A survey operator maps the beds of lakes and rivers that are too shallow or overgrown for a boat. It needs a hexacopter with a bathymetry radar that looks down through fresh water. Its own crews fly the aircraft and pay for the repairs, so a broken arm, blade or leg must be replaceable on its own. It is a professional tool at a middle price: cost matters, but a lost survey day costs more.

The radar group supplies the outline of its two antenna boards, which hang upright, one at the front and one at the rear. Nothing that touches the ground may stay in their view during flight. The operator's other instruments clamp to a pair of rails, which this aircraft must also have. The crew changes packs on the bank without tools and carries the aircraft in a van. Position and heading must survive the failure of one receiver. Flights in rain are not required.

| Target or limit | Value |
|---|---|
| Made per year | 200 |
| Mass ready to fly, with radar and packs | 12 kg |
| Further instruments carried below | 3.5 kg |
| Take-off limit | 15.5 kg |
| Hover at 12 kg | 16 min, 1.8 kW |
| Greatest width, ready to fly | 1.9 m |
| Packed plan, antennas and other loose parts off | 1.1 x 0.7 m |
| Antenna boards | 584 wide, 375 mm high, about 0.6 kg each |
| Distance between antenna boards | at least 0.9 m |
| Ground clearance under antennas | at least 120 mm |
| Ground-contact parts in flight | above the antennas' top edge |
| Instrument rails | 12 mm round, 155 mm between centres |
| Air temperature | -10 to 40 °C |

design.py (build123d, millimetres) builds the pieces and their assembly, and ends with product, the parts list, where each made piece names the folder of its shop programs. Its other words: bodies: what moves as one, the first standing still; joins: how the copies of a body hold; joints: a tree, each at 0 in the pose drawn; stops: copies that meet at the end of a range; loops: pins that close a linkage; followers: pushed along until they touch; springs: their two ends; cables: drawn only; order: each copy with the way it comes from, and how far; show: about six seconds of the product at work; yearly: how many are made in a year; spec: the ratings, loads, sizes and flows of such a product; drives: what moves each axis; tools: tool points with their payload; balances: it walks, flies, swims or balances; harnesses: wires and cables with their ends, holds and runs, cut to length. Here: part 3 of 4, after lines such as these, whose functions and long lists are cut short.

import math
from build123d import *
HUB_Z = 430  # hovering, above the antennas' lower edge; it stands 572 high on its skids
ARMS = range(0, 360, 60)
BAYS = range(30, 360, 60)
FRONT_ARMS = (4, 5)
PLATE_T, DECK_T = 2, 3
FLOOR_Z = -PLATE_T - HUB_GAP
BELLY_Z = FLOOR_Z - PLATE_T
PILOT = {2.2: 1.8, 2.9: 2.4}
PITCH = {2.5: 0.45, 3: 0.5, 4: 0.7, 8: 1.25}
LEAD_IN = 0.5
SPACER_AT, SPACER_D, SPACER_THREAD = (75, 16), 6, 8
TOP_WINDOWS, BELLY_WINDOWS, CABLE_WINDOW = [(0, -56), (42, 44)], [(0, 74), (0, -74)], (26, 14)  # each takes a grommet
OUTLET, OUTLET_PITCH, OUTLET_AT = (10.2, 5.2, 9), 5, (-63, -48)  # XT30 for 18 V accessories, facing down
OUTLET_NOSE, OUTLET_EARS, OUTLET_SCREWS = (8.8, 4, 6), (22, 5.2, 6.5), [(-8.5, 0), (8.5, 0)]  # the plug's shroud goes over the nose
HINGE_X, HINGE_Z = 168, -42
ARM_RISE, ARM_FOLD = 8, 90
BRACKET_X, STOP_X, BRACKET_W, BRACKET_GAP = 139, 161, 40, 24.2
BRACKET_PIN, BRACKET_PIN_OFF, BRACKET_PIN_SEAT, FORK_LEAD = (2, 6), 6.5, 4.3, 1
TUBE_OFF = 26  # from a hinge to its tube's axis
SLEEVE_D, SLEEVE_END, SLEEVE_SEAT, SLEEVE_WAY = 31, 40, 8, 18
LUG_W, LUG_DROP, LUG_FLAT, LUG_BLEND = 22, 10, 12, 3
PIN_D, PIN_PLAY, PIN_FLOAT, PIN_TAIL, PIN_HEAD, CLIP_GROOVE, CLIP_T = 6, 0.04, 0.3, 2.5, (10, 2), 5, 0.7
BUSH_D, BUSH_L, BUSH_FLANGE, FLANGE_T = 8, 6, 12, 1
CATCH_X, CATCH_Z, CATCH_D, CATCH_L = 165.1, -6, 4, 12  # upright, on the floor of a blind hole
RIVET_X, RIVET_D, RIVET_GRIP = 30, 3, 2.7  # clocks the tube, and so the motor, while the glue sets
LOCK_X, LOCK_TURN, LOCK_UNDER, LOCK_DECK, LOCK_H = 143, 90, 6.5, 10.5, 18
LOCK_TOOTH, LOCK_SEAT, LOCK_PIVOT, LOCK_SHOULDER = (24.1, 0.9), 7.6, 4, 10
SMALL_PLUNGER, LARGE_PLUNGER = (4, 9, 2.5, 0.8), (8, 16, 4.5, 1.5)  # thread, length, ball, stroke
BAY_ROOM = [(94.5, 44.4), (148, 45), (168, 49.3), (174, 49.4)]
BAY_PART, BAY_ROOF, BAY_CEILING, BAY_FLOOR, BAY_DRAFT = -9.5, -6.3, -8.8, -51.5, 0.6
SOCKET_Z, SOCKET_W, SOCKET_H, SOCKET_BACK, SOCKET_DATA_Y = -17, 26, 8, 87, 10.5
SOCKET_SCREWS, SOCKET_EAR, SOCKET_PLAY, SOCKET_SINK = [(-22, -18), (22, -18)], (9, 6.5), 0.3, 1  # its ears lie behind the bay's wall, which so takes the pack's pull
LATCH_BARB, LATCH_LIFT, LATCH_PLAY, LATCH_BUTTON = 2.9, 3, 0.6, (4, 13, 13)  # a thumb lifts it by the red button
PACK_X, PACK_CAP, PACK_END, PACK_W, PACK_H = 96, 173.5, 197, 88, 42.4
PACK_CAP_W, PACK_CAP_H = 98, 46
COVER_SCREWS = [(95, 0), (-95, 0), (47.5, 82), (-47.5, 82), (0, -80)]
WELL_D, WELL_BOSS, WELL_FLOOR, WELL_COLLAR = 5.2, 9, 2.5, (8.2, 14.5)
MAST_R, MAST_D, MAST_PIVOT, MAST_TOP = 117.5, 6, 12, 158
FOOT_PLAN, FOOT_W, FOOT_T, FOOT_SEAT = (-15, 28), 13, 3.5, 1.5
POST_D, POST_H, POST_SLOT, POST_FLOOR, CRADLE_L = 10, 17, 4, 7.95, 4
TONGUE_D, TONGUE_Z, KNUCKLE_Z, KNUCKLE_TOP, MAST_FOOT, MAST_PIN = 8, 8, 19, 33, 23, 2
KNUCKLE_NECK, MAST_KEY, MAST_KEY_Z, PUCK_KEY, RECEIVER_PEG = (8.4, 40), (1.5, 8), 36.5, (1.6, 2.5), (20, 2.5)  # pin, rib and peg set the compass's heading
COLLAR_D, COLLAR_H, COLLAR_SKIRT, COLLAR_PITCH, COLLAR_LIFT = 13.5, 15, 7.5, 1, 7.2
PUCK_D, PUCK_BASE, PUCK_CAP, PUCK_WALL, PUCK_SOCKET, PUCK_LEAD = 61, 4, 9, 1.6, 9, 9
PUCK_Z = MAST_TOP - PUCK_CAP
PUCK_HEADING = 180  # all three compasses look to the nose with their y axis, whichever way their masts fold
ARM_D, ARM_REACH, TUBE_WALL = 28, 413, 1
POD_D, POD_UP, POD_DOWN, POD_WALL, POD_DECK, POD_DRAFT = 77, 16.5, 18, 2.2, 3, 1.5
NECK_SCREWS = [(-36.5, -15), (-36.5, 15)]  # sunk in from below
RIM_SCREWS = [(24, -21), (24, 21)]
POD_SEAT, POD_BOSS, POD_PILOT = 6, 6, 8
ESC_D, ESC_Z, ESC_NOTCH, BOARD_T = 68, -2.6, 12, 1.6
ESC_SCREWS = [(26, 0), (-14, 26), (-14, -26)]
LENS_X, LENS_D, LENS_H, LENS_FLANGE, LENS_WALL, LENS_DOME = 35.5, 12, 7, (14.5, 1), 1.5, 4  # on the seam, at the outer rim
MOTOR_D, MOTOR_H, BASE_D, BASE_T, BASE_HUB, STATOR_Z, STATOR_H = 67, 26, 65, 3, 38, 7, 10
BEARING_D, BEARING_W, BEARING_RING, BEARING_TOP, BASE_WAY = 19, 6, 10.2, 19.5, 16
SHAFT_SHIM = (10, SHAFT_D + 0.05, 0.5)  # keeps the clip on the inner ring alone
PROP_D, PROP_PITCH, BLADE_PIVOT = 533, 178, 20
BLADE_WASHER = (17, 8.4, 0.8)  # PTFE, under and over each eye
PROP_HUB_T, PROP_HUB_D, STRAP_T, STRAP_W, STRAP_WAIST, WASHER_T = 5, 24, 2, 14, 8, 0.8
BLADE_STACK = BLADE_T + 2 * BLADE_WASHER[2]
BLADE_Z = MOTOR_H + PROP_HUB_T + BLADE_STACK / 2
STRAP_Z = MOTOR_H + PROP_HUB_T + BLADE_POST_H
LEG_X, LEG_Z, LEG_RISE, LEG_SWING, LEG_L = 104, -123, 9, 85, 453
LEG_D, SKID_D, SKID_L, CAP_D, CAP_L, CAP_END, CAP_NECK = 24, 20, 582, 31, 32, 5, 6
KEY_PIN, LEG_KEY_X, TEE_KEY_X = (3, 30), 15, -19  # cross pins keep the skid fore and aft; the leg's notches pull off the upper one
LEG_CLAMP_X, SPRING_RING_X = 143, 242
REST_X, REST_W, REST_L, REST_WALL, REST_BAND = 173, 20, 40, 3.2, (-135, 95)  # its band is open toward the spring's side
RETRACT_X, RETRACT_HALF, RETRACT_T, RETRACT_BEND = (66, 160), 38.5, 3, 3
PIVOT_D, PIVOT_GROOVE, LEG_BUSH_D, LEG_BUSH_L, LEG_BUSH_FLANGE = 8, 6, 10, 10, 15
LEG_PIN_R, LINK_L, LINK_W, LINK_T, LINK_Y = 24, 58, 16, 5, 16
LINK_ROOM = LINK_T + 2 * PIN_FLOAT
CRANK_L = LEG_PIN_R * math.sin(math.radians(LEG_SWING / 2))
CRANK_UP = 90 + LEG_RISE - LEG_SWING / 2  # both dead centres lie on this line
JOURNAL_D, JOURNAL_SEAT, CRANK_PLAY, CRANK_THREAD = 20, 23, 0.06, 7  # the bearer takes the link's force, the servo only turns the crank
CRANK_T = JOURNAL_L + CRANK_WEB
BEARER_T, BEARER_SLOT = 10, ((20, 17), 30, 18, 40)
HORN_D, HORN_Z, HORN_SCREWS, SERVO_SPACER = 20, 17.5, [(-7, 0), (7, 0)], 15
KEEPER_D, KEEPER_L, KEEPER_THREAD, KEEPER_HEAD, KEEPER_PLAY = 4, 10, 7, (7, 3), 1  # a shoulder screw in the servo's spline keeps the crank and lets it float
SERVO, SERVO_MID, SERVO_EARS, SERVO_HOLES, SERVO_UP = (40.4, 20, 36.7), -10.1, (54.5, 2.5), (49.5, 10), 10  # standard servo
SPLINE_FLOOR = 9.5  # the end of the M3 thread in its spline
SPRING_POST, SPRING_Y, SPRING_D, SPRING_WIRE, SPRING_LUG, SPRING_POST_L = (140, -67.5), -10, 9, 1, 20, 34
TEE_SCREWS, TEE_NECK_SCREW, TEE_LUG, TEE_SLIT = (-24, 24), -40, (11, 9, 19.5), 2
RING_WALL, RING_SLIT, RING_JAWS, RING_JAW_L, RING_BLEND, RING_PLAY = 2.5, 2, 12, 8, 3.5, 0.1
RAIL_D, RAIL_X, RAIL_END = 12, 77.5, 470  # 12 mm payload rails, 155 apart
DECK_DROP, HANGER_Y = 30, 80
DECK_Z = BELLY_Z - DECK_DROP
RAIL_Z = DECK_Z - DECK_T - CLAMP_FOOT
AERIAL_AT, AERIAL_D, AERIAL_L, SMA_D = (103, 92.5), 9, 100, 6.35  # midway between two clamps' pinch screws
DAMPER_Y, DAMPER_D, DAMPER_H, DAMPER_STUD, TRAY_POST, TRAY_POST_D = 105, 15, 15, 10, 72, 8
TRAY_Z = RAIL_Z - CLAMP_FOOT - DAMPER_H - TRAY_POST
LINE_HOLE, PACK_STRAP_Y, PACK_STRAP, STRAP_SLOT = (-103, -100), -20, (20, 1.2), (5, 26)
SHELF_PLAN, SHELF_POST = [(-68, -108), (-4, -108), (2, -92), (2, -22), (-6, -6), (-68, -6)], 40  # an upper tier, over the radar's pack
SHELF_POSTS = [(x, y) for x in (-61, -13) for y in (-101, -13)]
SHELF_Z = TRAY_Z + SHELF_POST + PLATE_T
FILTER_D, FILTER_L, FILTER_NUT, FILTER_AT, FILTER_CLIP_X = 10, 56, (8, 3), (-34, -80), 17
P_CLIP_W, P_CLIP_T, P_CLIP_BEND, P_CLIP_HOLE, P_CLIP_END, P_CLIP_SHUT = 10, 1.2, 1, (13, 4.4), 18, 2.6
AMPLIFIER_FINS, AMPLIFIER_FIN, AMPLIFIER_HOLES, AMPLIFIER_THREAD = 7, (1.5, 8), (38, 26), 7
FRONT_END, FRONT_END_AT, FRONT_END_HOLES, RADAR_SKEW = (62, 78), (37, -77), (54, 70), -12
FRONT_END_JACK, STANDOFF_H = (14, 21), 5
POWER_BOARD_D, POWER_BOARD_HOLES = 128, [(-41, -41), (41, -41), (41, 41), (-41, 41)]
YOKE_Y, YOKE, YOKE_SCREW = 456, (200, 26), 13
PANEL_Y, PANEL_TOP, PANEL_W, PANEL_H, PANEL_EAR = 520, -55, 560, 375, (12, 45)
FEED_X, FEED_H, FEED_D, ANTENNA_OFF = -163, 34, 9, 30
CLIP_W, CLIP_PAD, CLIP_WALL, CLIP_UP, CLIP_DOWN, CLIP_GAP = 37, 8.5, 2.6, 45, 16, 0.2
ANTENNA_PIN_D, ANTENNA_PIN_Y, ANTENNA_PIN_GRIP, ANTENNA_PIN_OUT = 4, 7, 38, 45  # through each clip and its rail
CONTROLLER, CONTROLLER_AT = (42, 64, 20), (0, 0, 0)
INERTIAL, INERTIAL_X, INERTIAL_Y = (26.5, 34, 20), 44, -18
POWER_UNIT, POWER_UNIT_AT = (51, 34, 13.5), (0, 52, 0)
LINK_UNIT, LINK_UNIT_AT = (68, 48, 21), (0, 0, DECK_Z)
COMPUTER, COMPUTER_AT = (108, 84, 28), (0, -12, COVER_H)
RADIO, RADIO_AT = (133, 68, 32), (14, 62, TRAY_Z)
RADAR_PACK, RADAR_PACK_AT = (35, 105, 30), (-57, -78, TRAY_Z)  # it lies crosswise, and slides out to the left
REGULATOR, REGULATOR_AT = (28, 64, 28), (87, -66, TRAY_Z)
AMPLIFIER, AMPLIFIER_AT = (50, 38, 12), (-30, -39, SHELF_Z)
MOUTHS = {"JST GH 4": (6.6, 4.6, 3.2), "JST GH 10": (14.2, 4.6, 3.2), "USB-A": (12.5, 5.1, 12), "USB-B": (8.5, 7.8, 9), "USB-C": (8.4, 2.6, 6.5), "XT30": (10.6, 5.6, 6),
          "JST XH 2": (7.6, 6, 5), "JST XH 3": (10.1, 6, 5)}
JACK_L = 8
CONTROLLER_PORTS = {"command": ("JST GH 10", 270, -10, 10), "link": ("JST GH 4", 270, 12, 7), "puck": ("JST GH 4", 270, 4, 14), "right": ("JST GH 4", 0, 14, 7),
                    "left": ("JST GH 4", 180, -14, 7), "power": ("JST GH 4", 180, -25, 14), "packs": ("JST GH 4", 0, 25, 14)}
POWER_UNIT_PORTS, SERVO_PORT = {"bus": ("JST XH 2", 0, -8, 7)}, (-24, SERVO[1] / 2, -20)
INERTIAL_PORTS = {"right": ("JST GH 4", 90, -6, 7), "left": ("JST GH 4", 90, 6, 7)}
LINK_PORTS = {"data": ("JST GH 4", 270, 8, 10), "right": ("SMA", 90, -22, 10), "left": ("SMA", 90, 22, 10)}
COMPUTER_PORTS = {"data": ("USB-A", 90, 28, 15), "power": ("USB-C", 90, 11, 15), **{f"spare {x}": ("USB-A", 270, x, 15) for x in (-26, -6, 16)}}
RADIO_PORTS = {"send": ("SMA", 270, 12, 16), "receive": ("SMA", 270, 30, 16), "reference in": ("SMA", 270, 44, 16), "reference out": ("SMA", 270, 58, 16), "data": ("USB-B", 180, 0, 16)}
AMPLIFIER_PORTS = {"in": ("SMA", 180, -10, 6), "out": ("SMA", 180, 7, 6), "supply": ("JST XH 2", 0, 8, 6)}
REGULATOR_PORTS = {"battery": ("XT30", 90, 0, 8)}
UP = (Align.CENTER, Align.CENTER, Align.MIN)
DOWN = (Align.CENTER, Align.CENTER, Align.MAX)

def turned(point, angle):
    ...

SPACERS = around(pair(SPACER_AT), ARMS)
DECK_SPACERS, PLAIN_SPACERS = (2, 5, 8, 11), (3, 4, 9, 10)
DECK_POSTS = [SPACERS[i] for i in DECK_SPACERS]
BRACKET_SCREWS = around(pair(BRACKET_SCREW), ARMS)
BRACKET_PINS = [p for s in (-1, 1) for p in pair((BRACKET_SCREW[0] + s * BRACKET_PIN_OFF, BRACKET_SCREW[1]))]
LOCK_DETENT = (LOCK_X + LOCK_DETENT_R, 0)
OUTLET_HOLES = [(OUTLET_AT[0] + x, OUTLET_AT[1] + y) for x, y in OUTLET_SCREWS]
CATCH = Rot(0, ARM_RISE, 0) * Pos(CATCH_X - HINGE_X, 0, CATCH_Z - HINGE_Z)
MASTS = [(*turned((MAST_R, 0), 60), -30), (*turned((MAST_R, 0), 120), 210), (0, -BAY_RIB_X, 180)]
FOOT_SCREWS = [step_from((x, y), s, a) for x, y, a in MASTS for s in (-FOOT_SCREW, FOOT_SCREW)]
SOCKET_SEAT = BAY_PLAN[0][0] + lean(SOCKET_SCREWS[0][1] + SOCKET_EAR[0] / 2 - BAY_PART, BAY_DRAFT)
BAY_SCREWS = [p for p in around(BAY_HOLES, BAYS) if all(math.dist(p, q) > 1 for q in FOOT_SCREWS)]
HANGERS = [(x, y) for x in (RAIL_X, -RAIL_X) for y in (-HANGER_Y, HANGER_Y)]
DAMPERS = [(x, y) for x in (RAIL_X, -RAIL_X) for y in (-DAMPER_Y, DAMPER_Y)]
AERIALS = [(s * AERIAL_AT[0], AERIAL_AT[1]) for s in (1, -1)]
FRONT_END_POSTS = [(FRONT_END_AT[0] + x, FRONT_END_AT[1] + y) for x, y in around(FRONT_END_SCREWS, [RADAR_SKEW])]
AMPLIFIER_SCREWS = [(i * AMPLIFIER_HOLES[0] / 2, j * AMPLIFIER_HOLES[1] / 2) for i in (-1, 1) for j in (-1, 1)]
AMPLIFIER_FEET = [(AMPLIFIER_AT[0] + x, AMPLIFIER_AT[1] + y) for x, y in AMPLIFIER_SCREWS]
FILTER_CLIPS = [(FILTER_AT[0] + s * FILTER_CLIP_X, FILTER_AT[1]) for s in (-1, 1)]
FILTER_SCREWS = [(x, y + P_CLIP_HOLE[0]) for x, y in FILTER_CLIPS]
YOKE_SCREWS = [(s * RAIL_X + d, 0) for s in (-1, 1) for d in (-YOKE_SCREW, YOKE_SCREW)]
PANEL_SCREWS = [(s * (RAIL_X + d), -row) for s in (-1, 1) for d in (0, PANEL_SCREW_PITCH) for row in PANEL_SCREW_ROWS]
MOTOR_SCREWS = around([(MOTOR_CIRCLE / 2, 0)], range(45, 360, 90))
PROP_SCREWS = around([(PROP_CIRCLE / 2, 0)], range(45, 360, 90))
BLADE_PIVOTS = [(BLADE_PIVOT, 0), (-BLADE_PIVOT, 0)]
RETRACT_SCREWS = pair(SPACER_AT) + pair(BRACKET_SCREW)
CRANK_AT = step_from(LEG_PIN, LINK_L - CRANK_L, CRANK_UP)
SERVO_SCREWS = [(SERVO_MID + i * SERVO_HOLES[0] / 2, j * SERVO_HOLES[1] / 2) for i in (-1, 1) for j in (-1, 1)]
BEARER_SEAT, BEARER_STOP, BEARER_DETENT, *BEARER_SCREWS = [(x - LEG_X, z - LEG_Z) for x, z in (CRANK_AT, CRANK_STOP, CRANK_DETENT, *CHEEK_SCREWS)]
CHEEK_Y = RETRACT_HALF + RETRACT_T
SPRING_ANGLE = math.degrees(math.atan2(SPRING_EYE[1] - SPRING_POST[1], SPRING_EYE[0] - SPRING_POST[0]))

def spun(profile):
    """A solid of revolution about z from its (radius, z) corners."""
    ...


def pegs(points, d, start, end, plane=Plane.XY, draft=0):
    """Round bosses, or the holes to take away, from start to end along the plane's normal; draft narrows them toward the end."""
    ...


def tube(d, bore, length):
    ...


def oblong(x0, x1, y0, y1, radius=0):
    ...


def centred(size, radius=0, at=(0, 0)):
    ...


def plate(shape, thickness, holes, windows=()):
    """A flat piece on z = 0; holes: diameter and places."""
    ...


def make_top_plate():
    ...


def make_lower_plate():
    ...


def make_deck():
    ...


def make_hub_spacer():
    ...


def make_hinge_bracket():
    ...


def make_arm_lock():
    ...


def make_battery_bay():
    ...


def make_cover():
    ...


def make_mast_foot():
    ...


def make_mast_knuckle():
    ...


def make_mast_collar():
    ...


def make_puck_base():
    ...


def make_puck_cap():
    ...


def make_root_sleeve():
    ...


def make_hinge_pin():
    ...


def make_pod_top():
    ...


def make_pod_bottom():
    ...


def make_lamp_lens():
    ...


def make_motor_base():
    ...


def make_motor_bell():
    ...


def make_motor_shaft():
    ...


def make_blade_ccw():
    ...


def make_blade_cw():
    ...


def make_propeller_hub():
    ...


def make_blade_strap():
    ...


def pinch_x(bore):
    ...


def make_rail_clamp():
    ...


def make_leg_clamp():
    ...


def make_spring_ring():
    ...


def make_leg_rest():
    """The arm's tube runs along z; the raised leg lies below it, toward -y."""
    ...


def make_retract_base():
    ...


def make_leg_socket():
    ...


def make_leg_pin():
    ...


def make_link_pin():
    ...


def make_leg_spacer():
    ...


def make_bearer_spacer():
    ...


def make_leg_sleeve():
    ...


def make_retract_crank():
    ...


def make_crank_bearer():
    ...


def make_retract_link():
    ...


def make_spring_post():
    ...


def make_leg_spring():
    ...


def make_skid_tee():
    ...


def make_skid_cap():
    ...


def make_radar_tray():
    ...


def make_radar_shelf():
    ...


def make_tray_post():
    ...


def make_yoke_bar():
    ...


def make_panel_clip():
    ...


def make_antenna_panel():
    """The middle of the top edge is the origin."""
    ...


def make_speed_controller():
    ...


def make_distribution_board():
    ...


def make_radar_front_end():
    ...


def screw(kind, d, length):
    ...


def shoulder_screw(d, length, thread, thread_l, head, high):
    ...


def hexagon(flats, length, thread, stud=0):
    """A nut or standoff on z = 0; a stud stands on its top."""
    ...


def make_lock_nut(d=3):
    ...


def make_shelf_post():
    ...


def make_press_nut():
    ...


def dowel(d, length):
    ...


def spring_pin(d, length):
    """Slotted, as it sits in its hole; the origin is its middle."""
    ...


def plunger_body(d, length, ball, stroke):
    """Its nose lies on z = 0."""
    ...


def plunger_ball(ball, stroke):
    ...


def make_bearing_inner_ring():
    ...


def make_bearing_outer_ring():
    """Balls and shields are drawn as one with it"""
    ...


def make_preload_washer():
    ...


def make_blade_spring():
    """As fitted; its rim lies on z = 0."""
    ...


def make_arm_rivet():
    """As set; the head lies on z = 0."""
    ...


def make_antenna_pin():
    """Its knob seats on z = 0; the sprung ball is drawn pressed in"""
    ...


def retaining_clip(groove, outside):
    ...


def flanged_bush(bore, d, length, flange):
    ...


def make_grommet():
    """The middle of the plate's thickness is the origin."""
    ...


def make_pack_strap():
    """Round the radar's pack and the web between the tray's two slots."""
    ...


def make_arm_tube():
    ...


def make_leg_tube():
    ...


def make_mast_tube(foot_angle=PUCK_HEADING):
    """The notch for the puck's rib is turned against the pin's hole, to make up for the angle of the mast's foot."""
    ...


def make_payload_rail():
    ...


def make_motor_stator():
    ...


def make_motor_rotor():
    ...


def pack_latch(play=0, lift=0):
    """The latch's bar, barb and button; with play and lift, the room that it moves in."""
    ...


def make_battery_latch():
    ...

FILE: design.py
def make_battery():
    mid = BAY_FLOOR + PACK_H / 2
    with BuildPart() as pack:
        extrude(Plane.YZ.offset(PACK_X) * centred((PACK_W, PACK_H), 3, (0, mid)), PACK_CAP - PACK_X, taper=-BAY_DRAFT)
        extrude(Plane.YZ.offset(PACK_CAP) * centred((PACK_CAP_W, PACK_CAP_H), 6, (0, mid)), PACK_END - PACK_CAP)
        chamfer(pack.faces().sort_by(Axis.X)[-1].edges(), 3)
        add(pack_latch(0.1, LATCH_LIFT), mode=Mode.SUBTRACT)
        with BuildSketch(Plane.YZ.offset(PACK_END)):  # power button and charge gauge
            with Locations((16, mid)):
                Circle(6)
                Circle(5, mode=Mode.SUBTRACT)
            with Locations((-12, mid)):
                with GridLocations(8, 0, 4, 1):
                    Rectangle(3, 8)
        extrude(amount=-0.8, mode=Mode.SUBTRACT)
        extrude(Plane.XY.offset(mid + PACK_CAP_H / 2) * centred((7, 56), 3, (PACK_CAP + 10, 0)), -2, mode=Mode.SUBTRACT)  # finger grip
        extrude(Plane.YZ.offset(PACK_X) * centred((SOCKET_W - 2, SOCKET_H - 2), at=(0, SOCKET_Z)), 7, mode=Mode.SUBTRACT)
    return pack.part


def make_battery_socket():
    ear, thick = SOCKET_EAR
    with BuildPart() as socket:
        extrude(Plane.YZ.offset(SOCKET_BACK) * centred((SOCKET_W, SOCKET_H), 1, (0, SOCKET_Z)), PACK_X - SOCKET_BACK)
        extrude(Plane.YZ.offset(PACK_X) * centred((SOCKET_W - 2.1, SOCKET_H - 2.1), at=(0, SOCKET_Z)), 6)
        chamfer(socket.faces().sort_by(Axis.X)[-1].edges(), LEAD_IN)
        with BuildSketch(Plane.YZ.offset(SOCKET_SEAT)):
            with Locations((0, SOCKET_SCREWS[0][1])):
                SlotCenterToCenter(math.dist(*SOCKET_SCREWS), ear)
        extrude(amount=-thick / 2)
        add(pegs(SOCKET_SCREWS, ear - 2, SOCKET_SEAT - thick, SOCKET_SEAT, Plane.YZ))
        add(pegs(SOCKET_SCREWS, 2.5, SOCKET_SEAT - thick, SOCKET_SEAT, Plane.YZ), mode=Mode.SUBTRACT)
    return socket.part

def make_accessory_socket():
    with BuildPart() as socket:
        extrude(centred(OUTLET, 1.5), OUTLET[2])
        extrude(centred(OUTLET_NOSE, 1.2), -OUTLET_NOSE[2])
        extrude(Plane.XY.offset(PLATE_T) * centred(OUTLET_EARS, 1.5), OUTLET_EARS[2])
        add(pegs([(-OUTLET_PITCH / 2, 0), (OUTLET_PITCH / 2, 0)], 2, -OUTLET_NOSE[2], 0) + pegs(OUTLET_SCREWS, PILOT[2.2], PLATE_T, OUTLET[2]), mode=Mode.SUBTRACT)
    return socket.part


def make_servo_case():
    with BuildPart() as case:
        extrude(Plane.XY.offset(SERVO_UP) * centred(SERVO, 1, (SERVO_MID, 0)), -SERVO[2])
        add(plate(centred((SERVO_EARS[0], SERVO[1]), 1.6, (SERVO_MID, 0)), SERVO_EARS[1], [(3.4, SERVO_SCREWS)]))
        add(pegs([(0, 0)], 13, SERVO_UP, SERVO_UP + 1.6))
        add(pegs([(0, 0)], 6, SERVO_UP - 4, SERVO_UP + 1.6), mode=Mode.SUBTRACT)
        extrude(Plane(SERVO_PORT, (1, 0, 0), (0, -1, 0)) * centred(MOUTHS["JST XH 3"]), MOUTHS["JST XH 3"][2], mode=Mode.SUBTRACT)
    return case.part


def make_servo_output():
    with BuildPart() as output:
        add(spun([(0, SERVO_UP - 4), (2.95, SERVO_UP - 4), (2.95, SERVO_UP + 2), (4.4, SERVO_UP + 2), (4.4, HORN_Z - 3), (HORN_D / 2, HORN_Z - 3), (HORN_D / 2, HORN_Z), (0, HORN_Z)]))
        add(pegs(HORN_SCREWS, 3, HORN_Z - 3, HORN_Z) + pegs([(0, 0)], 3, SPLINE_FLOOR, HORN_Z), mode=Mode.SUBTRACT)
    return output.part


def make_thumb_screw():
    with BuildPart() as thumb:
        add(spun([(0, -12), (1.5, -12), (1.5, 0), (3, 0), (3, 6), (4, 8), (4, 14), (0, 14)]))
        extrude(Plane.YZ * oblong(-10, 10, 7, 16, 3), 2, both=True)
    return thumb.part


def make_damper():
    r = DAMPER_D / 2
    return spun([(0, -DAMPER_STUD), (2, -DAMPER_STUD), (2, 0), (r, 0), (r, DAMPER_H), (2, DAMPER_H), (2, DAMPER_H + DAMPER_STUD), (0, DAMPER_H + DAMPER_STUD)])


def make_satellite_receiver():
    with BuildPart() as receiver:
        Cylinder(25, 2.5, align=UP)
        Box(25, 25, 6.5, align=UP)
        add(pegs([(RECEIVER_PEG[0], 0)], RECEIVER_PEG[1], 0, 2.5), mode=Mode.SUBTRACT)
    return receiver.part


def make_link_antenna():
    with BuildPart() as aerial:
        Cylinder(AERIAL_D / 2, AERIAL_L, align=DOWN)
        fillet(aerial.edges().sort_by(Axis.Z)[0], 3)
        Cylinder(SMA_D / 2, JACK_L, align=UP)  # SMA bulkhead, 1/4-36
    return aerial.part


def make_antenna_feed():
    """An edge-mount SMA jack with its attenuator; the board's edge lies on z = 0."""
    with BuildPart() as feed:
        with Locations((0, 0, 2)):
            Box(12, 6.4, 6, align=DOWN)
        Box(12, BOARD_T, 4, align=DOWN, mode=Mode.SUBTRACT)
        Cylinder(SMA_D / 2, FEED_H, align=UP)
        add(pegs([(0, 0)], FEED_D, 6, FEED_H - 6))
    return feed.part


def port_plane(size, port):
    _, angle, along, height = port
    return Plane((*turned((size[angle // 90 % 2] / 2, along), angle), height), (*turned((0, 1), angle), 0), (*turned((1, 0), angle), 0))


def cased_unit(size, ports=None, corner=3, edge=1):
    with BuildPart(mode=Mode.PRIVATE) as case:
        extrude(centred(size, corner), size[2])
        fillet(case.faces().sort_by(Axis.Z)[-1].edges(), edge)
        for port in (ports or {}).values():
            if port[0] == "SMA":
                add(pegs([(0, 0)], SMA_D, 0, JACK_L, port_plane(size, port)))
            else:
                extrude(port_plane(size, port) * centred(MOUTHS[port[0]]), -MOUTHS[port[0]][2], mode=Mode.SUBTRACT)
    return case.part


def make_recording_computer():
    with BuildPart() as computer:
        add(cased_unit(COMPUTER, COMPUTER_PORTS, 14, 4))
        with BuildSketch(Plane.XY.offset(8)):  # seam of the case
            add(centred((COMPUTER[0] + 2, COMPUTER[1] + 2)))
            add(centred((COMPUTER[0] - 1.2, COMPUTER[1] - 1.2), 13.4), mode=Mode.SUBTRACT)
        extrude(amount=0.8, mode=Mode.SUBTRACT)
    return computer.part


def make_radar_regulator():
    with BuildPart() as regulator:
        add(cased_unit(REGULATOR, REGULATOR_PORTS, 7, 4))
        extrude(Plane.XY.offset(REGULATOR[2]) * centred((10, 15), 1, (3, -6)), 2)  # its rocker switch
    return regulator.part


def make_power_amplifier():
    (length, width, high), (thick, fin) = AMPLIFIER, AMPLIFIER_FIN
    with BuildPart() as amplifier:
        add(cased_unit(AMPLIFIER, AMPLIFIER_PORTS, 2, 0.5))
        with BuildSketch(Plane.XY.offset(high)):
            with GridLocations(length / AMPLIFIER_FINS, 0, AMPLIFIER_FINS, 1):
                Rectangle(thick, width - 2)
        extrude(amount=fin)
        add(pegs(AMPLIFIER_SCREWS, 3, 0, AMPLIFIER_THREAD), mode=Mode.SUBTRACT)
    return amplifier.part


def make_sending_filter():
    """A tube along z with an SMA jack at each end; the origin is its middle."""
    flats, nut = FILTER_NUT
    with BuildPart() as can:
        Cylinder(FILTER_D / 2, FILTER_L - 2 * nut)
        chamfer(can.edges().filter_by(GeomType.CIRCLE), 0.3)
        with BuildSketch():
            RegularPolygon(flats / 2, 6, major_radius=False)
        extrude(amount=FILTER_L / 2, both=True)
        Cylinder(SMA_D / 2, FILTER_L + 2 * JACK_L)
    return can.part


def make_filter_clip():
    """Drawn shut; its lower leg lies on z = 0, and the screw is toward +x."""
    loop, bend = (FILTER_D + P_CLIP_T) / 2, P_CLIP_BEND + P_CLIP_T / 2
    middle, upper = loop + P_CLIP_T / 2, P_CLIP_SHUT - P_CLIP_T / 2
    fall = math.degrees(math.asin((middle - upper - bend) / (loop + bend)))
    knee = turned((loop + bend, 0), fall)[0]
    with BuildPart() as band:
        with BuildLine(Plane.XZ) as path:
            Line((P_CLIP_END, P_CLIP_T / 2), (0, P_CLIP_T / 2))
            CenterArc((0, middle), loop, -90, -270 - fall)
            CenterArc((knee, upper + bend), bend, 180 - fall, 90 + fall)
            Line((knee, upper), (P_CLIP_END, upper))
        with BuildSketch(Plane((P_CLIP_END, 0, P_CLIP_T / 2), (0, 1, 0), (-1, 0, 0))):
            Rectangle(P_CLIP_W, P_CLIP_T)
        sweep(path=path.line)
        add(pegs([(P_CLIP_HOLE[0], 0)], P_CLIP_HOLE[1], 0, P_CLIP_SHUT), mode=Mode.SUBTRACT)
        fillet(band.edges().filter_by(Axis.Z).group_by(Axis.X)[-1], 0.4 * P_CLIP_W)
    return band.part


# ---------------------------------------------------------------- frames

FLIP, TO_X, TO_Y, FROM_Y = Rot(180, 0, 0), Rot(0, 90, 0), Rot(-90, 0, 0), Rot(90, 0, 0)  # turn a piece's z to -z, +x, +y, -y
HUB = Pos(0, 0, HUB_Z)
CORNER = [HUB * Rot(0, 0, a) for a in ARMS]
BAY = [HUB * Rot(0, 0, a) for a in BAYS]
ARM = [f * Pos(HINGE_X, 0, HINGE_Z) * Rot(0, -ARM_RISE, 0) for f in CORNER]
POD = [f * Pos(ARM_REACH, 0, TUBE_OFF) for f in ARM]
BLACK_PODS, RED_PODS = POD[:FRONT_ARMS[0]], POD[FRONT_ARMS[0]:]
MOTOR = [f * Pos(0, 0, POD_UP) for f in POD]
PROP = [f * Rot(0, 0, 90) for f in MOTOR]
BLADE = [f * Rot(0, 0, a) * Pos(BLADE_PIVOT, 0, BLADE_Z) for f in PROP for a in (0, 180)]
LOCK = [f * Pos(LOCK_X, 0, 0) for f in CORNER]
MAST = [HUB * Pos(x, y, 0) * Rot(0, 0, a) for x, y, a in MASTS]
PUCK = [HUB * Pos(x, y, 0) * Rot(0, 0, PUCK_HEADING) for x, y, _ in MASTS]
SIDE = [CORNER[0], CORNER[3]]
LEG = [f * Pos(LEG_X, 0, LEG_Z) * Rot(0, -LEG_RISE, 0) for f in SIDE]
SHIN = [f * Pos(0, 0, TUBE_OFF) for f in LEG]
TEE = [f * Pos(LEG_L, 0, 0) for f in SHIN]
TEE_BOLTS = [f * p for f in TEE for p in [*(Pos(0, y, TEE_LUG[2]) * TO_X for y in TEE_SCREWS), Pos(TEE_NECK_SCREW, 0, TEE_LUG[2]) * FROM_Y]]
DRIVE = [f * Pos(CRANK_AT[0], CHEEK_Y + SERVO_SPACER + SERVO_EARS[1], CRANK_AT[1]) * FROM_Y for f in SIDE]
CRANK = [f * Pos(0, 0, HORN_Z) * Rot(0, 0, CRANK_UP) for f in DRIVE]
LINK = [f * Pos(CRANK_L - LINK_L, 0, CRANK_T + PIN_FLOAT) for f in CRANK]
BEARER = [f * Pos(LEG_X, RETRACT_HALF, LEG_Z) * FROM_Y for f in SIDE]
SPRING = [f * Pos(SPRING_POST[0], SPRING_Y, SPRING_POST[1]) * Rot(0, 90 - SPRING_ANGLE, 0) * Pos(0, 0, SPACER_D / 2) for f in SIDE]
LEG_CLAMP = [f * Pos(LEG_CLAMP_X, 0, 0) * Rot(0, -90, 0) * Rot(0, 0, -90) for f in SHIN]
SPRING_RING = [f * Pos(SPRING_RING_X, 0, 0) * TO_X for f in SHIN]
REST = [ARM[k] * Pos(REST_X, 0, TUBE_OFF) * TO_X * Rot(0, 0, 90) for k in (0, 3)]
RAIL_CLAMP = [HUB * Pos(x, y, RAIL_Z) * Rot(0, 0, 0 if x * turn < 0 else 180) * FROM_Y * Rot(0, 0, turn) for places, turn in ((HANGERS, -90), (DAMPERS, 90)) for x, y in places]
FRONT_END_SEAT = HUB * Pos(*FRONT_END_AT, TRAY_Z + STANDOFF_H) * Rot(0, 0, RADAR_SKEW)
REGULATOR_SEAT = HUB * Pos(REGULATOR_AT) * Rot(0, 0, RADAR_SKEW)
RADAR_PACK_SEAT = HUB * Pos(RADAR_PACK_AT) * Rot(0, 0, 90)
FILTER_SEAT = HUB * Pos(*FILTER_AT, SHELF_Z + P_CLIP_T + FILTER_D / 2) * TO_X
END = [HUB, HUB * Rot(0, 0, 180)]
YOKES = [f * Pos(0, -YOKE_Y, RAIL_Z) for f in END]
ANTENNA_PINS = [f * Pos(s * (RAIL_X + CLIP_W / 2), ANTENNA_PIN_Y, 0) * Rot(0, 90 * s, 0) for f in YOKES for s in (-1, 1)]
LOCK_PLUNGER = [f * Pos(LOCK_DETENT) for f in CORNER]
CRANK_PLUNGER = [f * Pos(*BEARER_DETENT, BEARER_T) for f in BEARER]
PANEL = [f * Pos(0, -PANEL_Y, PANEL_TOP) * FROM_Y for f in END]
FEED = [f * Pos(FEED_X, -PANEL_Y - BOARD_T / 2, PANEL_TOP) for f in END]
PINCH = [f * Pos(pinch_x(bore), RING_JAWS / 2, 0) * TO_Y for frames, bore in ((RAIL_CLAMP, RAIL_D), (SPRING_RING, LEG_D)) for f in frames]


def each(frames, piece, *places):
    return [f * p * piece for f in frames for p in places or [Pos()]]


def spots(points, z, turn=Pos()):
    return [Pos(x, y, z) * turn for x, y in points]


if __name__ == "__main__":
    m3x6, m3x8, m3x10 = (screw("button", 3, length) for length in (6, 8, 10))
    m3x16, m3x25 = screw("cap", 3, 16), screw("cap", 3, 25)
    m4x10, tap22, tap29 = screw("button", 4, 10), screw("tapping", 2.2, 8), screw("tapping", 2.9, 9.5)
    e_clip, bush, lock_nut = retaining_clip(CLIP_GROOVE, 11), flanged_bush(PIN_D, BUSH_D, BUSH_L, BUSH_FLANGE), make_lock_nut()
    pod_top, pod_bottom, leg_clip = make_pod_top(), make_pod_bottom(), retaining_clip(PIVOT_GROOVE, 12)
    bushes = Pos(0, LUG_W / 2, 0) * TO_Y, Pos(0, -LUG_W / 2, 0) * FROM_Y
    bearings = Pos(), Pos(0, 0, BEARING_TOP - BEARING_W)
    board_posts = spots(POWER_BOARD_HOLES, FLOOR_Z) + spots(FRONT_END_POSTS, TRAY_Z)
    assembly = Compound(children=[
        HUB * Pos(0, 0, BELLY_Z) * make_lower_plate(),  # Lower plate-1
        HUB * Pos(0, 0, -PLATE_T) * make_top_plate(),  # Top plate-1
        *each([HUB], make_grommet(), *spots(BELLY_WINDOWS, FLOOR_Z - PLATE_T / 2), *spots(TOP_WINDOWS, -PLATE_T / 2)),  # Grommet
        HUB * Pos(*OUTLET_AT, BELLY_Z) * make_accessory_socket(),  # Accessory socket-1
        *each([HUB], tap22, *spots(OUTLET_HOLES, BELLY_Z, FLIP)),  # Outlet screw
        *each([HUB], make_hub_spacer(), *spots(SPACERS, FLOOR_Z)),  # Hub spacer
        *each(CORNER, make_hinge_bracket()),  # Hinge bracket
        *each(CORNER, spring_pin(*BRACKET_PIN), *spots(BRACKET_PINS, BRACKET_PIN[1] / 2 - BRACKET_PIN_SEAT - PLATE_T)),  # Bracket pin
        *each(LOCK_PLUNGER, plunger_body(*SMALL_PLUNGER)),  # Lock plunger
        *each(LOCK_PLUNGER, plunger_ball(*SMALL_PLUNGER[2:])),  # Lock detent ball
        *each([HUB], m3x8, *spots(SPACERS + BRACKET_SCREWS, 0)),  # Top screw
        *each([HUB], m3x8, *spots([SPACERS[i] for i in PLAIN_SPACERS] + BRACKET_SCREWS[2:6] + BRACKET_SCREWS[8:], BELLY_Z, FLIP)),  # Belly screw
        *each(BAY, make_battery_bay()),  # Battery bay
        *each([HUB], tap22, *spots(BAY_SCREWS, 0)),  # Bay screw
        *each(BAY, make_battery_socket()),  # Battery socket
        *each(BAY, screw("button", 2.5, 8), *[Pos(BAY_ROOM[0][0] - SOCKET_SINK, y, z) * TO_X for y, z in SOCKET_SCREWS]),  # Socket screw
        *each(BAY, make_battery()),  # Battery
        *each(BAY, make_battery_latch()),  # Battery latch
        HUB * Pos(0, 0, FLOOR_Z + STANDOFF_H) * make_distribution_board(),  # Distribution board-1
        *each([HUB], tube(SPACER_D, 3.2, STANDOFF_H), *board_posts),  # Board spacer
        *each([HUB], screw("button", 3, 14), *[p * Pos(0, 0, STANDOFF_H + BOARD_T) for p in board_posts]),  # Board screw
        *each([HUB], lock_nut, *spots(POWER_BOARD_HOLES, BELLY_Z, FLIP), *spots(FRONT_END_POSTS, TRAY_Z - DECK_T, FLIP)),  # Board nut
        *each(LOCK, make_arm_lock()),  # Arm lock
        *each(LOCK, tube(7, LOCK_PIVOT + 0.2, LOCK_SHOULDER - PLATE_T - LOCK_SEAT), Pos(0, 0, LOCK_SEAT)),  # Lock wave washer
        *each(LOCK, shoulder_screw(LOCK_PIVOT, LOCK_SHOULDER, 3, 7, 7, 3), Pos(0, 0, -PLATE_T)),  # Lock screw
        HUB * Pos(CONTROLLER_AT) * cased_unit(CONTROLLER, CONTROLLER_PORTS),  # Flight controller-1
        *each([HUB], cased_unit(INERTIAL, INERTIAL_PORTS), Pos(INERTIAL_X, INERTIAL_Y, 0), Pos(-INERTIAL_X, INERTIAL_Y, 0)),  # Inertial unit
        HUB * Pos(POWER_UNIT_AT) * cased_unit(POWER_UNIT, POWER_UNIT_PORTS),  # Power unit-1
        HUB * make_cover(),  # Cover-1
        *each([HUB], make_press_nut(), *spots(COVER_SCREWS, -PLATE_T, FLIP)),  # Cover nut
        *each([HUB], screw("button", 2.5, 8), *spots(COVER_SCREWS, WELL_FLOOR)),  # Cover screw
        *each(MAST, make_mast_foot()),  # Mast foot
        *each([HUB], screw("tapping", 2.2, 9.5), *spots(FOOT_SCREWS, FOOT_SEAT)),  # Mast screw
        *each(MAST, make_mast_knuckle()),  # Mast knuckle
        *each(MAST, dowel(MAST_PIN, 8), Pos(0, -4, MAST_PIVOT) * TO_Y),  # Mast pin
        *each(MAST, make_mast_collar(), Pos(0, 0, MAST_PIVOT)),  # Mast collar
        MAST[0] * Pos(0, 0, MAST_FOOT) * make_mast_tube(MASTS[0][2]),  # Right mast tube-1
        MAST[1] * Pos(0, 0, MAST_FOOT) * make_mast_tube(MASTS[1][2]),  # Left mast tube-1
        MAST[2] * Pos(0, 0, MAST_FOOT) * make_mast_tube(MASTS[2][2]),  # Mast tube-1
        *each(MAST, spring_pin(*MAST_KEY), Pos(0, 0, MAST_KEY_Z) * TO_Y),  # Mast key pin
        *each(PUCK, make_puck_base(), Pos(0, 0, PUCK_Z)),  # Puck base
        *each(PUCK, make_satellite_receiver(), Pos(0, 0, PUCK_Z + 2 - PUCK_BASE)),  # Satellite receiver
        *each(PUCK, make_puck_cap(), Pos(0, 0, PUCK_Z)),  # Puck cap
        *each(ARM, make_root_sleeve()),  # Root sleeve
        *each(ARM, bush, *bushes),  # Hinge bush
        *each(ARM, make_hinge_pin(), Pos(0, BRACKET_W / 2, 0) * TO_Y),  # Hinge pin
        *each(ARM, e_clip, Pos(0, -BRACKET_W / 2 - PIN_FLOAT, 0) * FROM_Y),  # Hinge clip
        *each(ARM, dowel(CATCH_D, CATCH_L), CATCH),  # Catch pin
        *each(ARM, make_arm_tube(), Pos(SLEEVE_SEAT, 0, TUBE_OFF) * TO_X),  # Arm tube
        *each(ARM, make_arm_rivet(), Pos(RIVET_X, SLEEVE_D / 2, TUBE_OFF) * TO_Y),  # Arm rivet
        *each(BLACK_PODS, pod_top),  # Pod top
        *each(RED_PODS, pod_top),  # Front pod top
        *each(BLACK_PODS, pod_bottom),  # Pod bottom
        *each(RED_PODS, pod_bottom),  # Front pod bottom
        *each(POD, screw("tapping", 2.9, 13), *spots(NECK_SCREWS + RIM_SCREWS, -POD_SEAT, FLIP)),  # Pod screw
        *each(POD, make_lamp_lens(), Pos(LENS_X, 0, 0) * Rot(0, -90, 0)),  # Lamp lens
        *each(POD, make_speed_controller(), Pos(0, 0, ESC_Z) * FLIP),  # Speed controller
        *each(POD, tap22, *spots(ESC_SCREWS, ESC_Z - BOARD_T, FLIP)),  # Controller screw
        *each(MOTOR, make_motor_base()),  # Motor base
        *each(MOTOR, m4x10, *spots(MOTOR_SCREWS, -POD_DECK - WASHER_T, FLIP)),  # Motor screw
        *each(MOTOR, tube(9, 4.3, WASHER_T), *spots(MOTOR_SCREWS, -POD_DECK, FLIP)),  # Motor washer
        *each(MOTOR, make_bearing_outer_ring(), *bearings),  # Bearing outer ring
        *each(MOTOR, make_bearing_inner_ring(), *bearings),  # Bearing inner ring
        *each(MOTOR, make_motor_stator()),  # Motor stator
        *each(MOTOR, make_motor_rotor()),  # Motor rotor
        *each(MOTOR, make_motor_bell()),  # Motor bell
        *each(MOTOR, make_motor_shaft(), Pos(0, 0, MOTOR_H)),  # Motor shaft
        *each(MOTOR, make_preload_washer(), bearings[1] * FLIP),  # Bearing wave washer
        *each(MOTOR, tube(*SHAFT_SHIM), FLIP),  # Shaft shim
        *each(MOTOR, e_clip, Pos(0, 0, -SHAFT_SHIM[2]) * FLIP),  # Shaft clip
        *each(PROP, make_propeller_hub(), Pos(0, 0, MOTOR_H)),  # Propeller hub
        *each(PROP, m3x10, *spots(PROP_SCREWS, MOTOR_H + PROP_HUB_T)),  # Propeller screw
        *each([f for i, f in enumerate(BLADE) if i % 4 < 2], make_blade_ccw()),  # Blade CCW
        *each([f for i, f in enumerate(BLADE) if i % 4 > 1], make_blade_cw()),  # Blade CW
        *each(BLADE, tube(*BLADE_WASHER), Pos(0, 0, -BLADE_STACK / 2), Pos(0, 0, BLADE_STACK / 2) * FLIP),  # Friction washer
        *each(BLADE, make_blade_spring(), Pos(0, 0, BLADE_STACK / 2)),  # Blade disc spring
        *each(PROP, make_blade_strap(), Pos(0, 0, STRAP_Z)),  # Blade strap
        *each(PROP, m4x10, *spots(BLADE_PIVOTS, STRAP_Z + STRAP_T)),  # Blade screw
        *each(SIDE, make_retract_base()),  # Retract base
        *each(SIDE, screw("button", 3, 12), *spots(RETRACT_SCREWS, BELLY_Z - RETRACT_T, FLIP)),  # Retract screw
        *each(DRIVE, make_servo_case()),  # Servo case
        *each(DRIVE, make_servo_output(), Rot(0, 0, CRANK_UP)),  # Servo output
        *each(DRIVE, tube(SPACER_D, 3.2, SERVO_SPACER), *spots(SERVO_SCREWS, SERVO_EARS[1])),  # Servo spacer
        *each(DRIVE, m3x25, *spots(SERVO_SCREWS, 0, FLIP)),  # Servo screw
        *each(BEARER, make_crank_bearer()),  # Crank bearer
        *each(BEARER, tube(JOURNAL_SEAT, JOURNAL_D, BEARER_T), Pos(BEARER_SEAT)),  # Crank bush
        *each(BEARER, dowel(PIN_D, 16), Pos(BEARER_STOP)),  # Crank stop
        *each(CRANK_PLUNGER, plunger_body(*LARGE_PLUNGER)),  # Crank plunger
        *each(CRANK_PLUNGER, plunger_ball(*LARGE_PLUNGER[2:])),  # Crank detent ball
        *each(CRANK, make_retract_crank()),  # Retract crank
        *each(CRANK, screw("cap", 3, 5), *spots(HORN_SCREWS, 0)),  # Horn screw
        *each(CRANK, shoulder_screw(KEEPER_D, KEEPER_L, 3, KEEPER_THREAD, *KEEPER_HEAD)),  # Keeper screw
        *each(CRANK, tube(9, 3.2, WASHER_T), Pos(CRANK_L, 0, CRANK_T + LINK_ROOM)),  # Crank washer
        *each(CRANK, m3x6, Pos(CRANK_L, 0, CRANK_T + LINK_ROOM + WASHER_T)),  # Crank screw
        *each(LINK, make_retract_link()),  # Retract link
        *each(LINK, tube(LEG_BUSH_D, PIVOT_D, LINK_T), Pos(), Pos(LINK_L, 0, 0)),  # Link bush
        *each(SIDE, make_spring_post(), Pos(SPRING_POST[0], -RETRACT_HALF, SPRING_POST[1]) * TO_Y),  # Spring post
        *each(SIDE, m3x8, Pos(SPRING_POST[0], -CHEEK_Y, SPRING_POST[1]) * FROM_Y),  # Post screw
        *each(LEG, make_leg_socket()),  # Leg socket
        *each(LEG, flanged_bush(PIVOT_D, LEG_BUSH_D, LEG_BUSH_L, LEG_BUSH_FLANGE), *bushes),  # Leg bush
        *each(LEG, make_leg_spacer(), Pos(0, -RETRACT_HALF, 0) * TO_Y),  # Leg spacer
        *each(BEARER, make_bearer_spacer(), Pos(0, 0, BEARER_T)),  # Bearer spacer
        *each(LEG, make_leg_pin(), TO_Y),  # Leg pin
        *each(LEG, leg_clip, Pos(0, -CHEEK_Y - PIN_FLOAT, 0) * FROM_Y, Pos(0, CHEEK_Y + PIN_FLOAT, 0) * TO_Y),  # Leg clip
        *each(LEG, tube(12, PIVOT_D + 0.2, LINK_Y - LUG_W / 2), Pos(LEG_PIN_R, LUG_W / 2, 0) * TO_Y),  # Link spacer
        *each(LEG, make_link_pin(), Pos(LEG_PIN_R, LINK_Y + LINK_ROOM, 0) * TO_Y),  # Link pin
        *each(LEG, leg_clip, Pos(LEG_PIN_R, -LUG_W / 2 - PIN_FLOAT, 0) * FROM_Y * Rot(0, 0, 90)),  # Link clip
        *each(SHIN, make_leg_sleeve(), Pos(SLEEVE_SEAT, 0, 0) * TO_X),  # Leg sleeve
        *each(LEG_CLAMP, make_leg_clamp()),  # Leg clamp
        *each(LEG_CLAMP, make_thumb_screw(), Pos(pinch_x(ARM_D), RING_JAWS / 2, 0) * TO_Y),  # Thumb screw
        *each(SHIN, make_leg_tube(), Pos(SLEEVE_SEAT, 0, 0) * TO_X),  # Leg tube
        *each(SHIN, spring_pin(*KEY_PIN), Pos(LEG_KEY_X, 0, 0) * TO_Y, Pos(LEG_L + TEE_KEY_X, 0, 0) * TO_Y),  # Leg key pin
        *each(SPRING_RING, make_spring_ring()),  # Spring ring
        *each(SPRING_RING, m3x25, Pos(-SPRING_LUG, -17, 0) * FROM_Y),  # Spring anchor
        *each(SPRING_RING, lock_nut, Pos(-SPRING_LUG, 3, 0) * TO_Y * Rot(0, 0, 30)),  # Anchor nut
        *each(SPRING, make_leg_spring()),  # Leg spring
        *each(REST, make_leg_rest()),  # Leg rest
        *each(TEE, make_skid_tee()),  # Skid tee
        *each(TEE_BOLTS, m3x16, Pos(0, 0, TEE_LUG[0] / 2)),  # Tee screw

        *each(TEE_BOLTS, lock_nut, Pos(0, 0, -TEE_LUG[0] / 2) * FLIP),  # Tee nut
        *each(TEE, tube(SKID_D, SKID_D - 2 * TUBE_WALL, SKID_L - 2 * CAP_END), Pos(0, CAP_END - SKID_L / 2, 0) * TO_Y),  # Skid tube
        *each(TEE, make_skid_cap(), Pos(0, SKID_L / 2 - CAP_END, 0) * TO_Y, Pos(0, CAP_END - SKID_L / 2, 0) * FROM_Y),  # Skid cap
        *each([HUB], hexagon(5.5, DECK_DROP, 3, 6), *spots(DECK_POSTS, DECK_Z)),  # Deck post
        HUB * Pos(0, 0, DECK_Z - DECK_T) * make_deck(),  # Deck-1
        *each([HUB], m3x8, *spots(DECK_POSTS, DECK_Z - DECK_T, FLIP)),  # Deck screw
        HUB * Pos(LINK_UNIT_AT) * cased_unit(LINK_UNIT, LINK_PORTS),  # Radio link-1
        *each([HUB], make_link_antenna(), *spots(AERIALS, DECK_Z - DECK_T)),  # Link antenna
        *each([HUB], hexagon(8, 2, SMA_D), *spots(AERIALS, DECK_Z)),  # Antenna nut
        *each(RAIL_CLAMP, make_rail_clamp()),  # Rail clamp
        *each(PINCH, screw("cap", 3, 12)),  # Pinch screw
        *each([HUB], m4x10, *spots(HANGERS, DECK_Z)),  # Hanger screw
        *each([HUB], make_payload_rail(), *spots([(RAIL_X, -RAIL_END), (-RAIL_X, -RAIL_END)], RAIL_Z, TO_Y)),  # Payload rail
        *each([HUB], make_damper(), *spots(DAMPERS, TRAY_Z + TRAY_POST)),  # Damper
        *each([HUB], make_tray_post(), *spots(DAMPERS, TRAY_Z)),  # Tray post
        HUB * Pos(0, 0, TRAY_Z - DECK_T) * make_radar_tray(),  # Radar tray-1
        *each([HUB], m4x10, *spots(DAMPERS, TRAY_Z - DECK_T, FLIP)),  # Tray screw
        FRONT_END_SEAT * make_radar_front_end(),  # Radar front end-1
        HUB * Pos(RADIO_AT) * cased_unit(RADIO, RADIO_PORTS),  # Radar radio-1
        RADAR_PACK_SEAT * cased_unit(RADAR_PACK, corner=4, edge=3),  # Radar battery-1
        RADAR_PACK_SEAT * Pos(0, PACK_STRAP_Y, 0) * make_pack_strap(),  # Pack strap-1
        REGULATOR_SEAT * make_radar_regulator(),  # Radar regulator-1
        *each([HUB], make_shelf_post(), *spots(SHELF_POSTS, TRAY_Z)),  # Shelf post
        HUB * Pos(0, 0, SHELF_Z - PLATE_T) * make_radar_shelf(),  # Radar shelf-1
        *each([HUB], m3x8, *spots(SHELF_POSTS, TRAY_Z - DECK_T, FLIP), *spots(SHELF_POSTS, SHELF_Z)),  # Shelf screw
        HUB * Pos(AMPLIFIER_AT) * make_power_amplifier(),  # Power amplifier-1
        *each([HUB], m3x8, *spots(AMPLIFIER_FEET, SHELF_Z - PLATE_T, FLIP)),  # Amplifier screw
        FILTER_SEAT * make_sending_filter(),  # Sending filter-1
        *each([HUB], make_filter_clip(), *spots(FILTER_CLIPS, SHELF_Z, Rot(0, 0, 90))),  # Filter clip
        *each([HUB], tube(9, 4.3, WASHER_T), *spots(FILTER_SCREWS, SHELF_Z + P_CLIP_SHUT)),  # Filter washer
        *each([HUB], screw("button", 4, 12), *spots(FILTER_SCREWS, SHELF_Z + P_CLIP_SHUT + WASHER_T)),  # Filter screw
        *each([HUB], make_lock_nut(4), *spots(FILTER_SCREWS, SHELF_Z - PLATE_T, FLIP)),  # Filter nut
        HUB * Pos(COMPUTER_AT) * make_recording_computer(),  # Recording computer-1
        *each(YOKES, make_panel_clip(), Pos(-RAIL_X, 0, 0), Pos(RAIL_X, 0, 0)),  # Panel clip
        *each(YOKES, tube(4, 3, -4), *spots(YOKE_SCREWS, RAIL_D / 2 - CLIP_GAP)),  # Clip insert
        *each(YOKES, make_yoke_bar(), Pos(0, 0, RAIL_D / 2)),  # Yoke bar
        *each(YOKES, m3x8, *spots(YOKE_SCREWS, RAIL_D / 2 + DECK_T)),  # Yoke screw
        *each(ANTENNA_PINS, make_antenna_pin()),  # Antenna pin
        *each(PANEL, make_antenna_panel()),  # Antenna panel
        *each(PANEL, tap29, *spots(PANEL_SCREWS, BOARD_T)),  # Panel screw
        *each(FEED, make_antenna_feed()),  # Antenna feed
    ])


# ---------------------------------------------------------------- the product

X, Y, Z, NX, NY, NZ = (1, 0, 0), (0, 1, 0), (0, 0, 1), (-1, 0, 0), (0, -1, 0), (0, 0, -1)


def at(frame, x=0, y=0, z=0):
    return [round(v, 4) for v in (frame * Pos(x, y, z)).position]


def way(frame, direction):
    return [round(v, 7) for v in ((frame * Pos(direction)).position - frame.position).normalized()]


def one(name, k=0):
    return f"{name}-{k + 1}"


def some(name, count, k=0):
    """The k-th set of count copies."""
    return [one(name, k * count + i) for i in range(count)]


def pod(half, k):
    return one(f"Front pod {half}", k - FRONT_ARMS[0]) if k in FRONT_ARMS else one(f"Pod {half}", k)


def blades(k):
    return some("Blade CW" if k % 2 else "Blade CCW", 2, k // 2)


def thread(male, d, start, end, pitch=None):
    return {"male": male, "d": d, "pitch": pitch or PITCH[d], "from": list(start), "to": list(end)}


def made(material, finish, *names, **more):
    return {n: {"folder": n.lower().removeprefix("front ").replace(" ", "_"), "material": material, "finish": finish, **more} for n in names}


def bought(what, *names, **more):
    return {n: {"bought": what, **more} for n in names}


def unit(name, what, material, finish, grams, **more):
    return bought(what, name, material=material, finish=finish, grams=grams, **more)


def carbon_tube(name, d, grams):
    return unit(name, f"roll-wrapped carbon fibre tube {d} x {d - 2 * TUBE_WALL}, cut to length", "carbon fibre", CARBON, grams)


CARBON, BLACK, RED, DARK = "#343236 plastic", "#1c1c1f plastic", "#d8202e plastic", {"finish": "blackened steel"}
BUSH_PLASTIC, SPRING_STEEL = ("filled pa6 with solid lubricant", "dark grey plastic"), ("stainless spring steel 301", "stainless steel")
MOTOR_KIT = "frameless brushless outrunner motor 6010, 130 KV, 24 slots, 28 poles, 44.4 V 900 W, sensorless"
SERVO_UNIT = "hobby servo standard 65 g, digital, 270 deg, 3.2 N m, 7.4 V, metal gears, potentiometer"
FLIGHT_PACK = ("smart lithium polymer battery pack 6S 22.2 V 4.5 Ah in a hard case, with protection board, thermistor, fuel gauge, isolated CAN, pre-charging switch "
               "and sprung latch")
LOCK_DETENT_UNIT, CRANK_DETENT_UNIT = "ball plunger M4 x 9, slot, steel, heavy spring, 12 to 18 N", "ball plunger M8 x 16, slot, steel, 15 to 30 N"
pieces = {  # screws in metal go in with thread lock, all but the cover's screws and the thumb screws
    **made("phenolic laminate", CARBON, "Top plate", "Lower plate", "Deck", "Radar tray", "Radar shelf", "Yoke bar"),
    **made("aluminium 6061-T6", "black anodised", "Hub spacer", "Hinge bracket", "Root sleeve", "Motor base", "Motor bell", "Mast foot", "Leg socket", "Leg spacer", "Leg sleeve",
           "Leg clamp", "Spring ring", "Rail clamp", "Spring post", "Crank bearer", "Bearer spacer", "Retract link"),
    **made("aluminium 6061-T6", "black anodised", "Mast knuckle", threads=[thread(True, POST_D, (0, 0, KNUCKLE_TOP), (0, 0, KNUCKLE_Z), COLLAR_PITCH)]),
    **made("aluminium 6061-T6", "black anodised", "Mast collar", threads=[thread(False, POST_D, (0, 0, COLLAR_H), (0, 0, COLLAR_SKIRT), COLLAR_PITCH)]),
    **made("aluminium 6061-T6", "aluminium", "Tray post"),
    **made("aluminium 7075-T6", "black anodised", "Propeller hub", "Blade strap", "Retract crank"),
    **made("aluminium 5052-H32", "black anodised", "Retract base"),
    **made("stainless steel 420", "stainless steel", "Hinge pin", "Leg pin", "Link pin", "Motor shaft"),
    **made("stainless steel 304", "stainless steel", "Leg spring"),
    **made("PA6-GF30", BLACK, "Battery bay", "Pod top", "Pod bottom", "Blade CCW", "Blade CW", "Leg rest"),
    **made("PA6-GF30", RED, "Front pod top", "Front pod bottom", "Arm lock"),
    **made("ASA", "#2b2b2f plastic", "Cover", "Puck base"),
    **made("ASA", "white plastic", "Puck cap", "Panel clip"),
    **made("PC", "clear", "Lamp lens"),
    **made("rubber EPDM", "#4a4648 rubber", "Skid cap"),
    **made("PA6-GF30", "#f5c518 plastic", "Skid tee"),
    **made("FR4", "#19d9a0 plastic", "Antenna panel"),
    **made("FR4", "green plastic", "Speed controller", "Distribution board", "Radar front end"),
    **carbon_tube("Arm tube", ARM_D, 48),  # the supplier also drills and notches the tubes in a jig
    **carbon_tube("Leg tube", LEG_D, 48), **carbon_tube("Skid tube", SKID_D, 53),
    **carbon_tube("Payload rail", RAIL_D, 50), **carbon_tube("Mast tube", MAST_D, 3),
    **carbon_tube("Right mast tube", MAST_D, 3), **carbon_tube("Left mast tube", MAST_D, 3),
    **unit("Motor stator", MOTOR_KIT, "copper on silicon steel", "copper", 105),
    **unit("Motor rotor", MOTOR_KIT, "steel and neodymium", "black paint", 50),
    **unit("Servo case", SERVO_UNIT, "aluminium", "aluminium", 62),
    **unit("Servo output", SERVO_UNIT, "aluminium", "aluminium", 4,
           threads=[*(thread(False, 3, (*p, HORN_Z), (*p, HORN_Z - 3)) for p in HORN_SCREWS), thread(False, 3, (0, 0, HORN_Z), (0, 0, SPLINE_FLOOR))]),
    **unit("Battery", FLIGHT_PACK, "PC-ABS", "#2b2b2f plastic", 592.5),
    **unit("Battery latch", FLIGHT_PACK, "PC-ABS", RED, 2.5),
    **unit("Battery socket", "blade battery connector, 2 poles of 60 A and 3 data contacts, panel mount, two ears with M2.5 brass inserts", "PA6", BLACK, 8,
           threads=[thread(False, 2.5, (SOCKET_SEAT, *p), (SOCKET_SEAT - SOCKET_EAR[1], *p)) for p in SOCKET_SCREWS]),
    **unit("Lock plunger", LOCK_DETENT_UNIT, "mild steel", "blackened steel", 0.67, threads=[thread(True, SMALL_PLUNGER[0], (0, 0, -SMALL_PLUNGER[1]), (0, 0, 0))]),
    **unit("Lock detent ball", LOCK_DETENT_UNIT, "hardened steel", "hardened steel", 0.064),
    **unit("Crank plunger", CRANK_DETENT_UNIT, "mild steel", "blackened steel", 4.6, threads=[thread(True, LARGE_PLUNGER[0], (0, 0, -LARGE_PLUNGER[1]), (0, 0, 0))]),
    **unit("Crank detent ball", CRANK_DETENT_UNIT, "hardened steel", "hardened steel", 0.37),
    **unit("Bracket pin", "slotted spring pin ISO 8752 2 x 6, stainless", *SPRING_STEEL, 0.09, flexible=True),
    **unit("Mast key pin", "slotted spring pin ISO 8752 1.5 x 8, stainless", *SPRING_STEEL, 0.07, flexible=True),
    **unit("Leg key pin", "slotted spring pin ISO 8752 3 x 30, stainless", *SPRING_STEEL, 1, flexible=True),
    **unit("Arm rivet", "blind rivet 3 x 6, dome, stainless, grip 1.5 to 3.5", "stainless steel", "blackened steel", 0.4, set=True),
    **unit("Antenna pin", "detent pin 4 x 38 with knob and sprung ball, stainless, 15 N to draw", "stainless steel 304", "stainless steel", 6.5),
    **unit("Flight controller", "flight controller module with IMU and barometer, 9 V 5 W", "aluminium", "grey anodised", 66),
    **unit("Inertial unit", "IMU sensor module, CAN, 9 V 1 W", "aluminium", "grey anodised", 40),
    **unit("Power unit", "DC-DC converter module 44.4 V to 9 V 3 A, fused", "aluminium", "grey anodised", 45),
    **unit("Satellite receiver", "GNSS receiver and compass module with patch antenna and lead, 9 V 0.5 W", "FR4", "green plastic", 28),
    **unit("Radio link", "2.4 GHz radio link module, 9 V 8 W", "aluminium", "grey anodised", 70),
    **unit("Link antenna", "2.4 GHz rod antenna with SMA bulkhead and lead", "TPU", BLACK, 10, threads=[thread(True, SMA_D, (0, 0, 0), (0, 0, 8), 0.706)]),
    **unit("Antenna nut", "SMA panel nut 1/4-36", "brass", "brass", 0.4, threads=[thread(False, SMA_D, (0, 0, 0), (0, 0, 2), 0.706)]),
    **unit("Radar radio", "software-defined radio module 70 MHz to 6 GHz, USB 5 V 4 W", "aluminium", "white paint", 260),
    **unit("Radar battery", "lithium polymer battery pack 3S 11.1 V 3 Ah, with protection board and thermistor", "PVC", BLACK, 230),
    **unit("Radar regulator", "DC-DC converter module 11.1 V to 5 V 5 A, with fuse and switch", "aluminium", "white paint", 60),
    **unit("Power amplifier", "RF power amplifier module 100 MHz to 1 GHz, +30 dBm, with heat sink, SMA, 5 V 3 W", "aluminium", "black anodised", 62,
           threads=[thread(False, 3, (*p, 0), (*p, AMPLIFIER_THREAD)) for p in AMPLIFIER_SCREWS]),
    **unit("Sending filter", "coaxial RF low-pass module 1 GHz, tubular, SMA, 50 ohm", "stainless steel", "stainless steel", 25),
    **unit("Filter clip", "nylon P-clip 10 mm, 10 wide, M4, natural", "PA6", "white plastic", 0.85, flexible=True),
    **unit("Shelf post", "hexagon standoff M3 x 40, female-female, 5.5 across flats, aluminium", "aluminium", "aluminium", 2.6,
           threads=[thread(False, 3, (0, 0, 0), (0, 0, SPACER_THREAD)), thread(False, 3, (0, 0, SHELF_POST), (0, 0, SHELF_POST - SPACER_THREAD))]),
    **unit("Recording computer", "single-board computer module in its case, 5 V 10 W", "ABS", "#2b2b2f plastic", 170),
    **unit("Antenna feed", "SMA edge-mount connector with 3 dB attenuator, 50 ohm", "brass", "gold", 12),
    **unit("Damper", "rubber buffer mount 15 x 15 M4, two studs 10 mm", "zinc steel and rubber CR", "black rubber", 8,
           threads=[thread(True, 4, (0, 0, 0), (0, 0, -DAMPER_STUD)), thread(True, 4, (0, 0, DAMPER_H), (0, 0, DAMPER_H + DAMPER_STUD))]),
    **unit("Hinge bush", "flanged plain bush 6 x 8 x 6, flange 12, plastic", *BUSH_PLASTIC, 0.28),
    **unit("Leg bush", "flanged plain bush 8 x 10 x 10, flange 15, plastic", *BUSH_PLASTIC, 0.55),
    **unit("Link bush", "plain sleeve bush 8 x 10 x 5, steel-backed PTFE, ISO 3547", "steel", "zinc steel", 1),
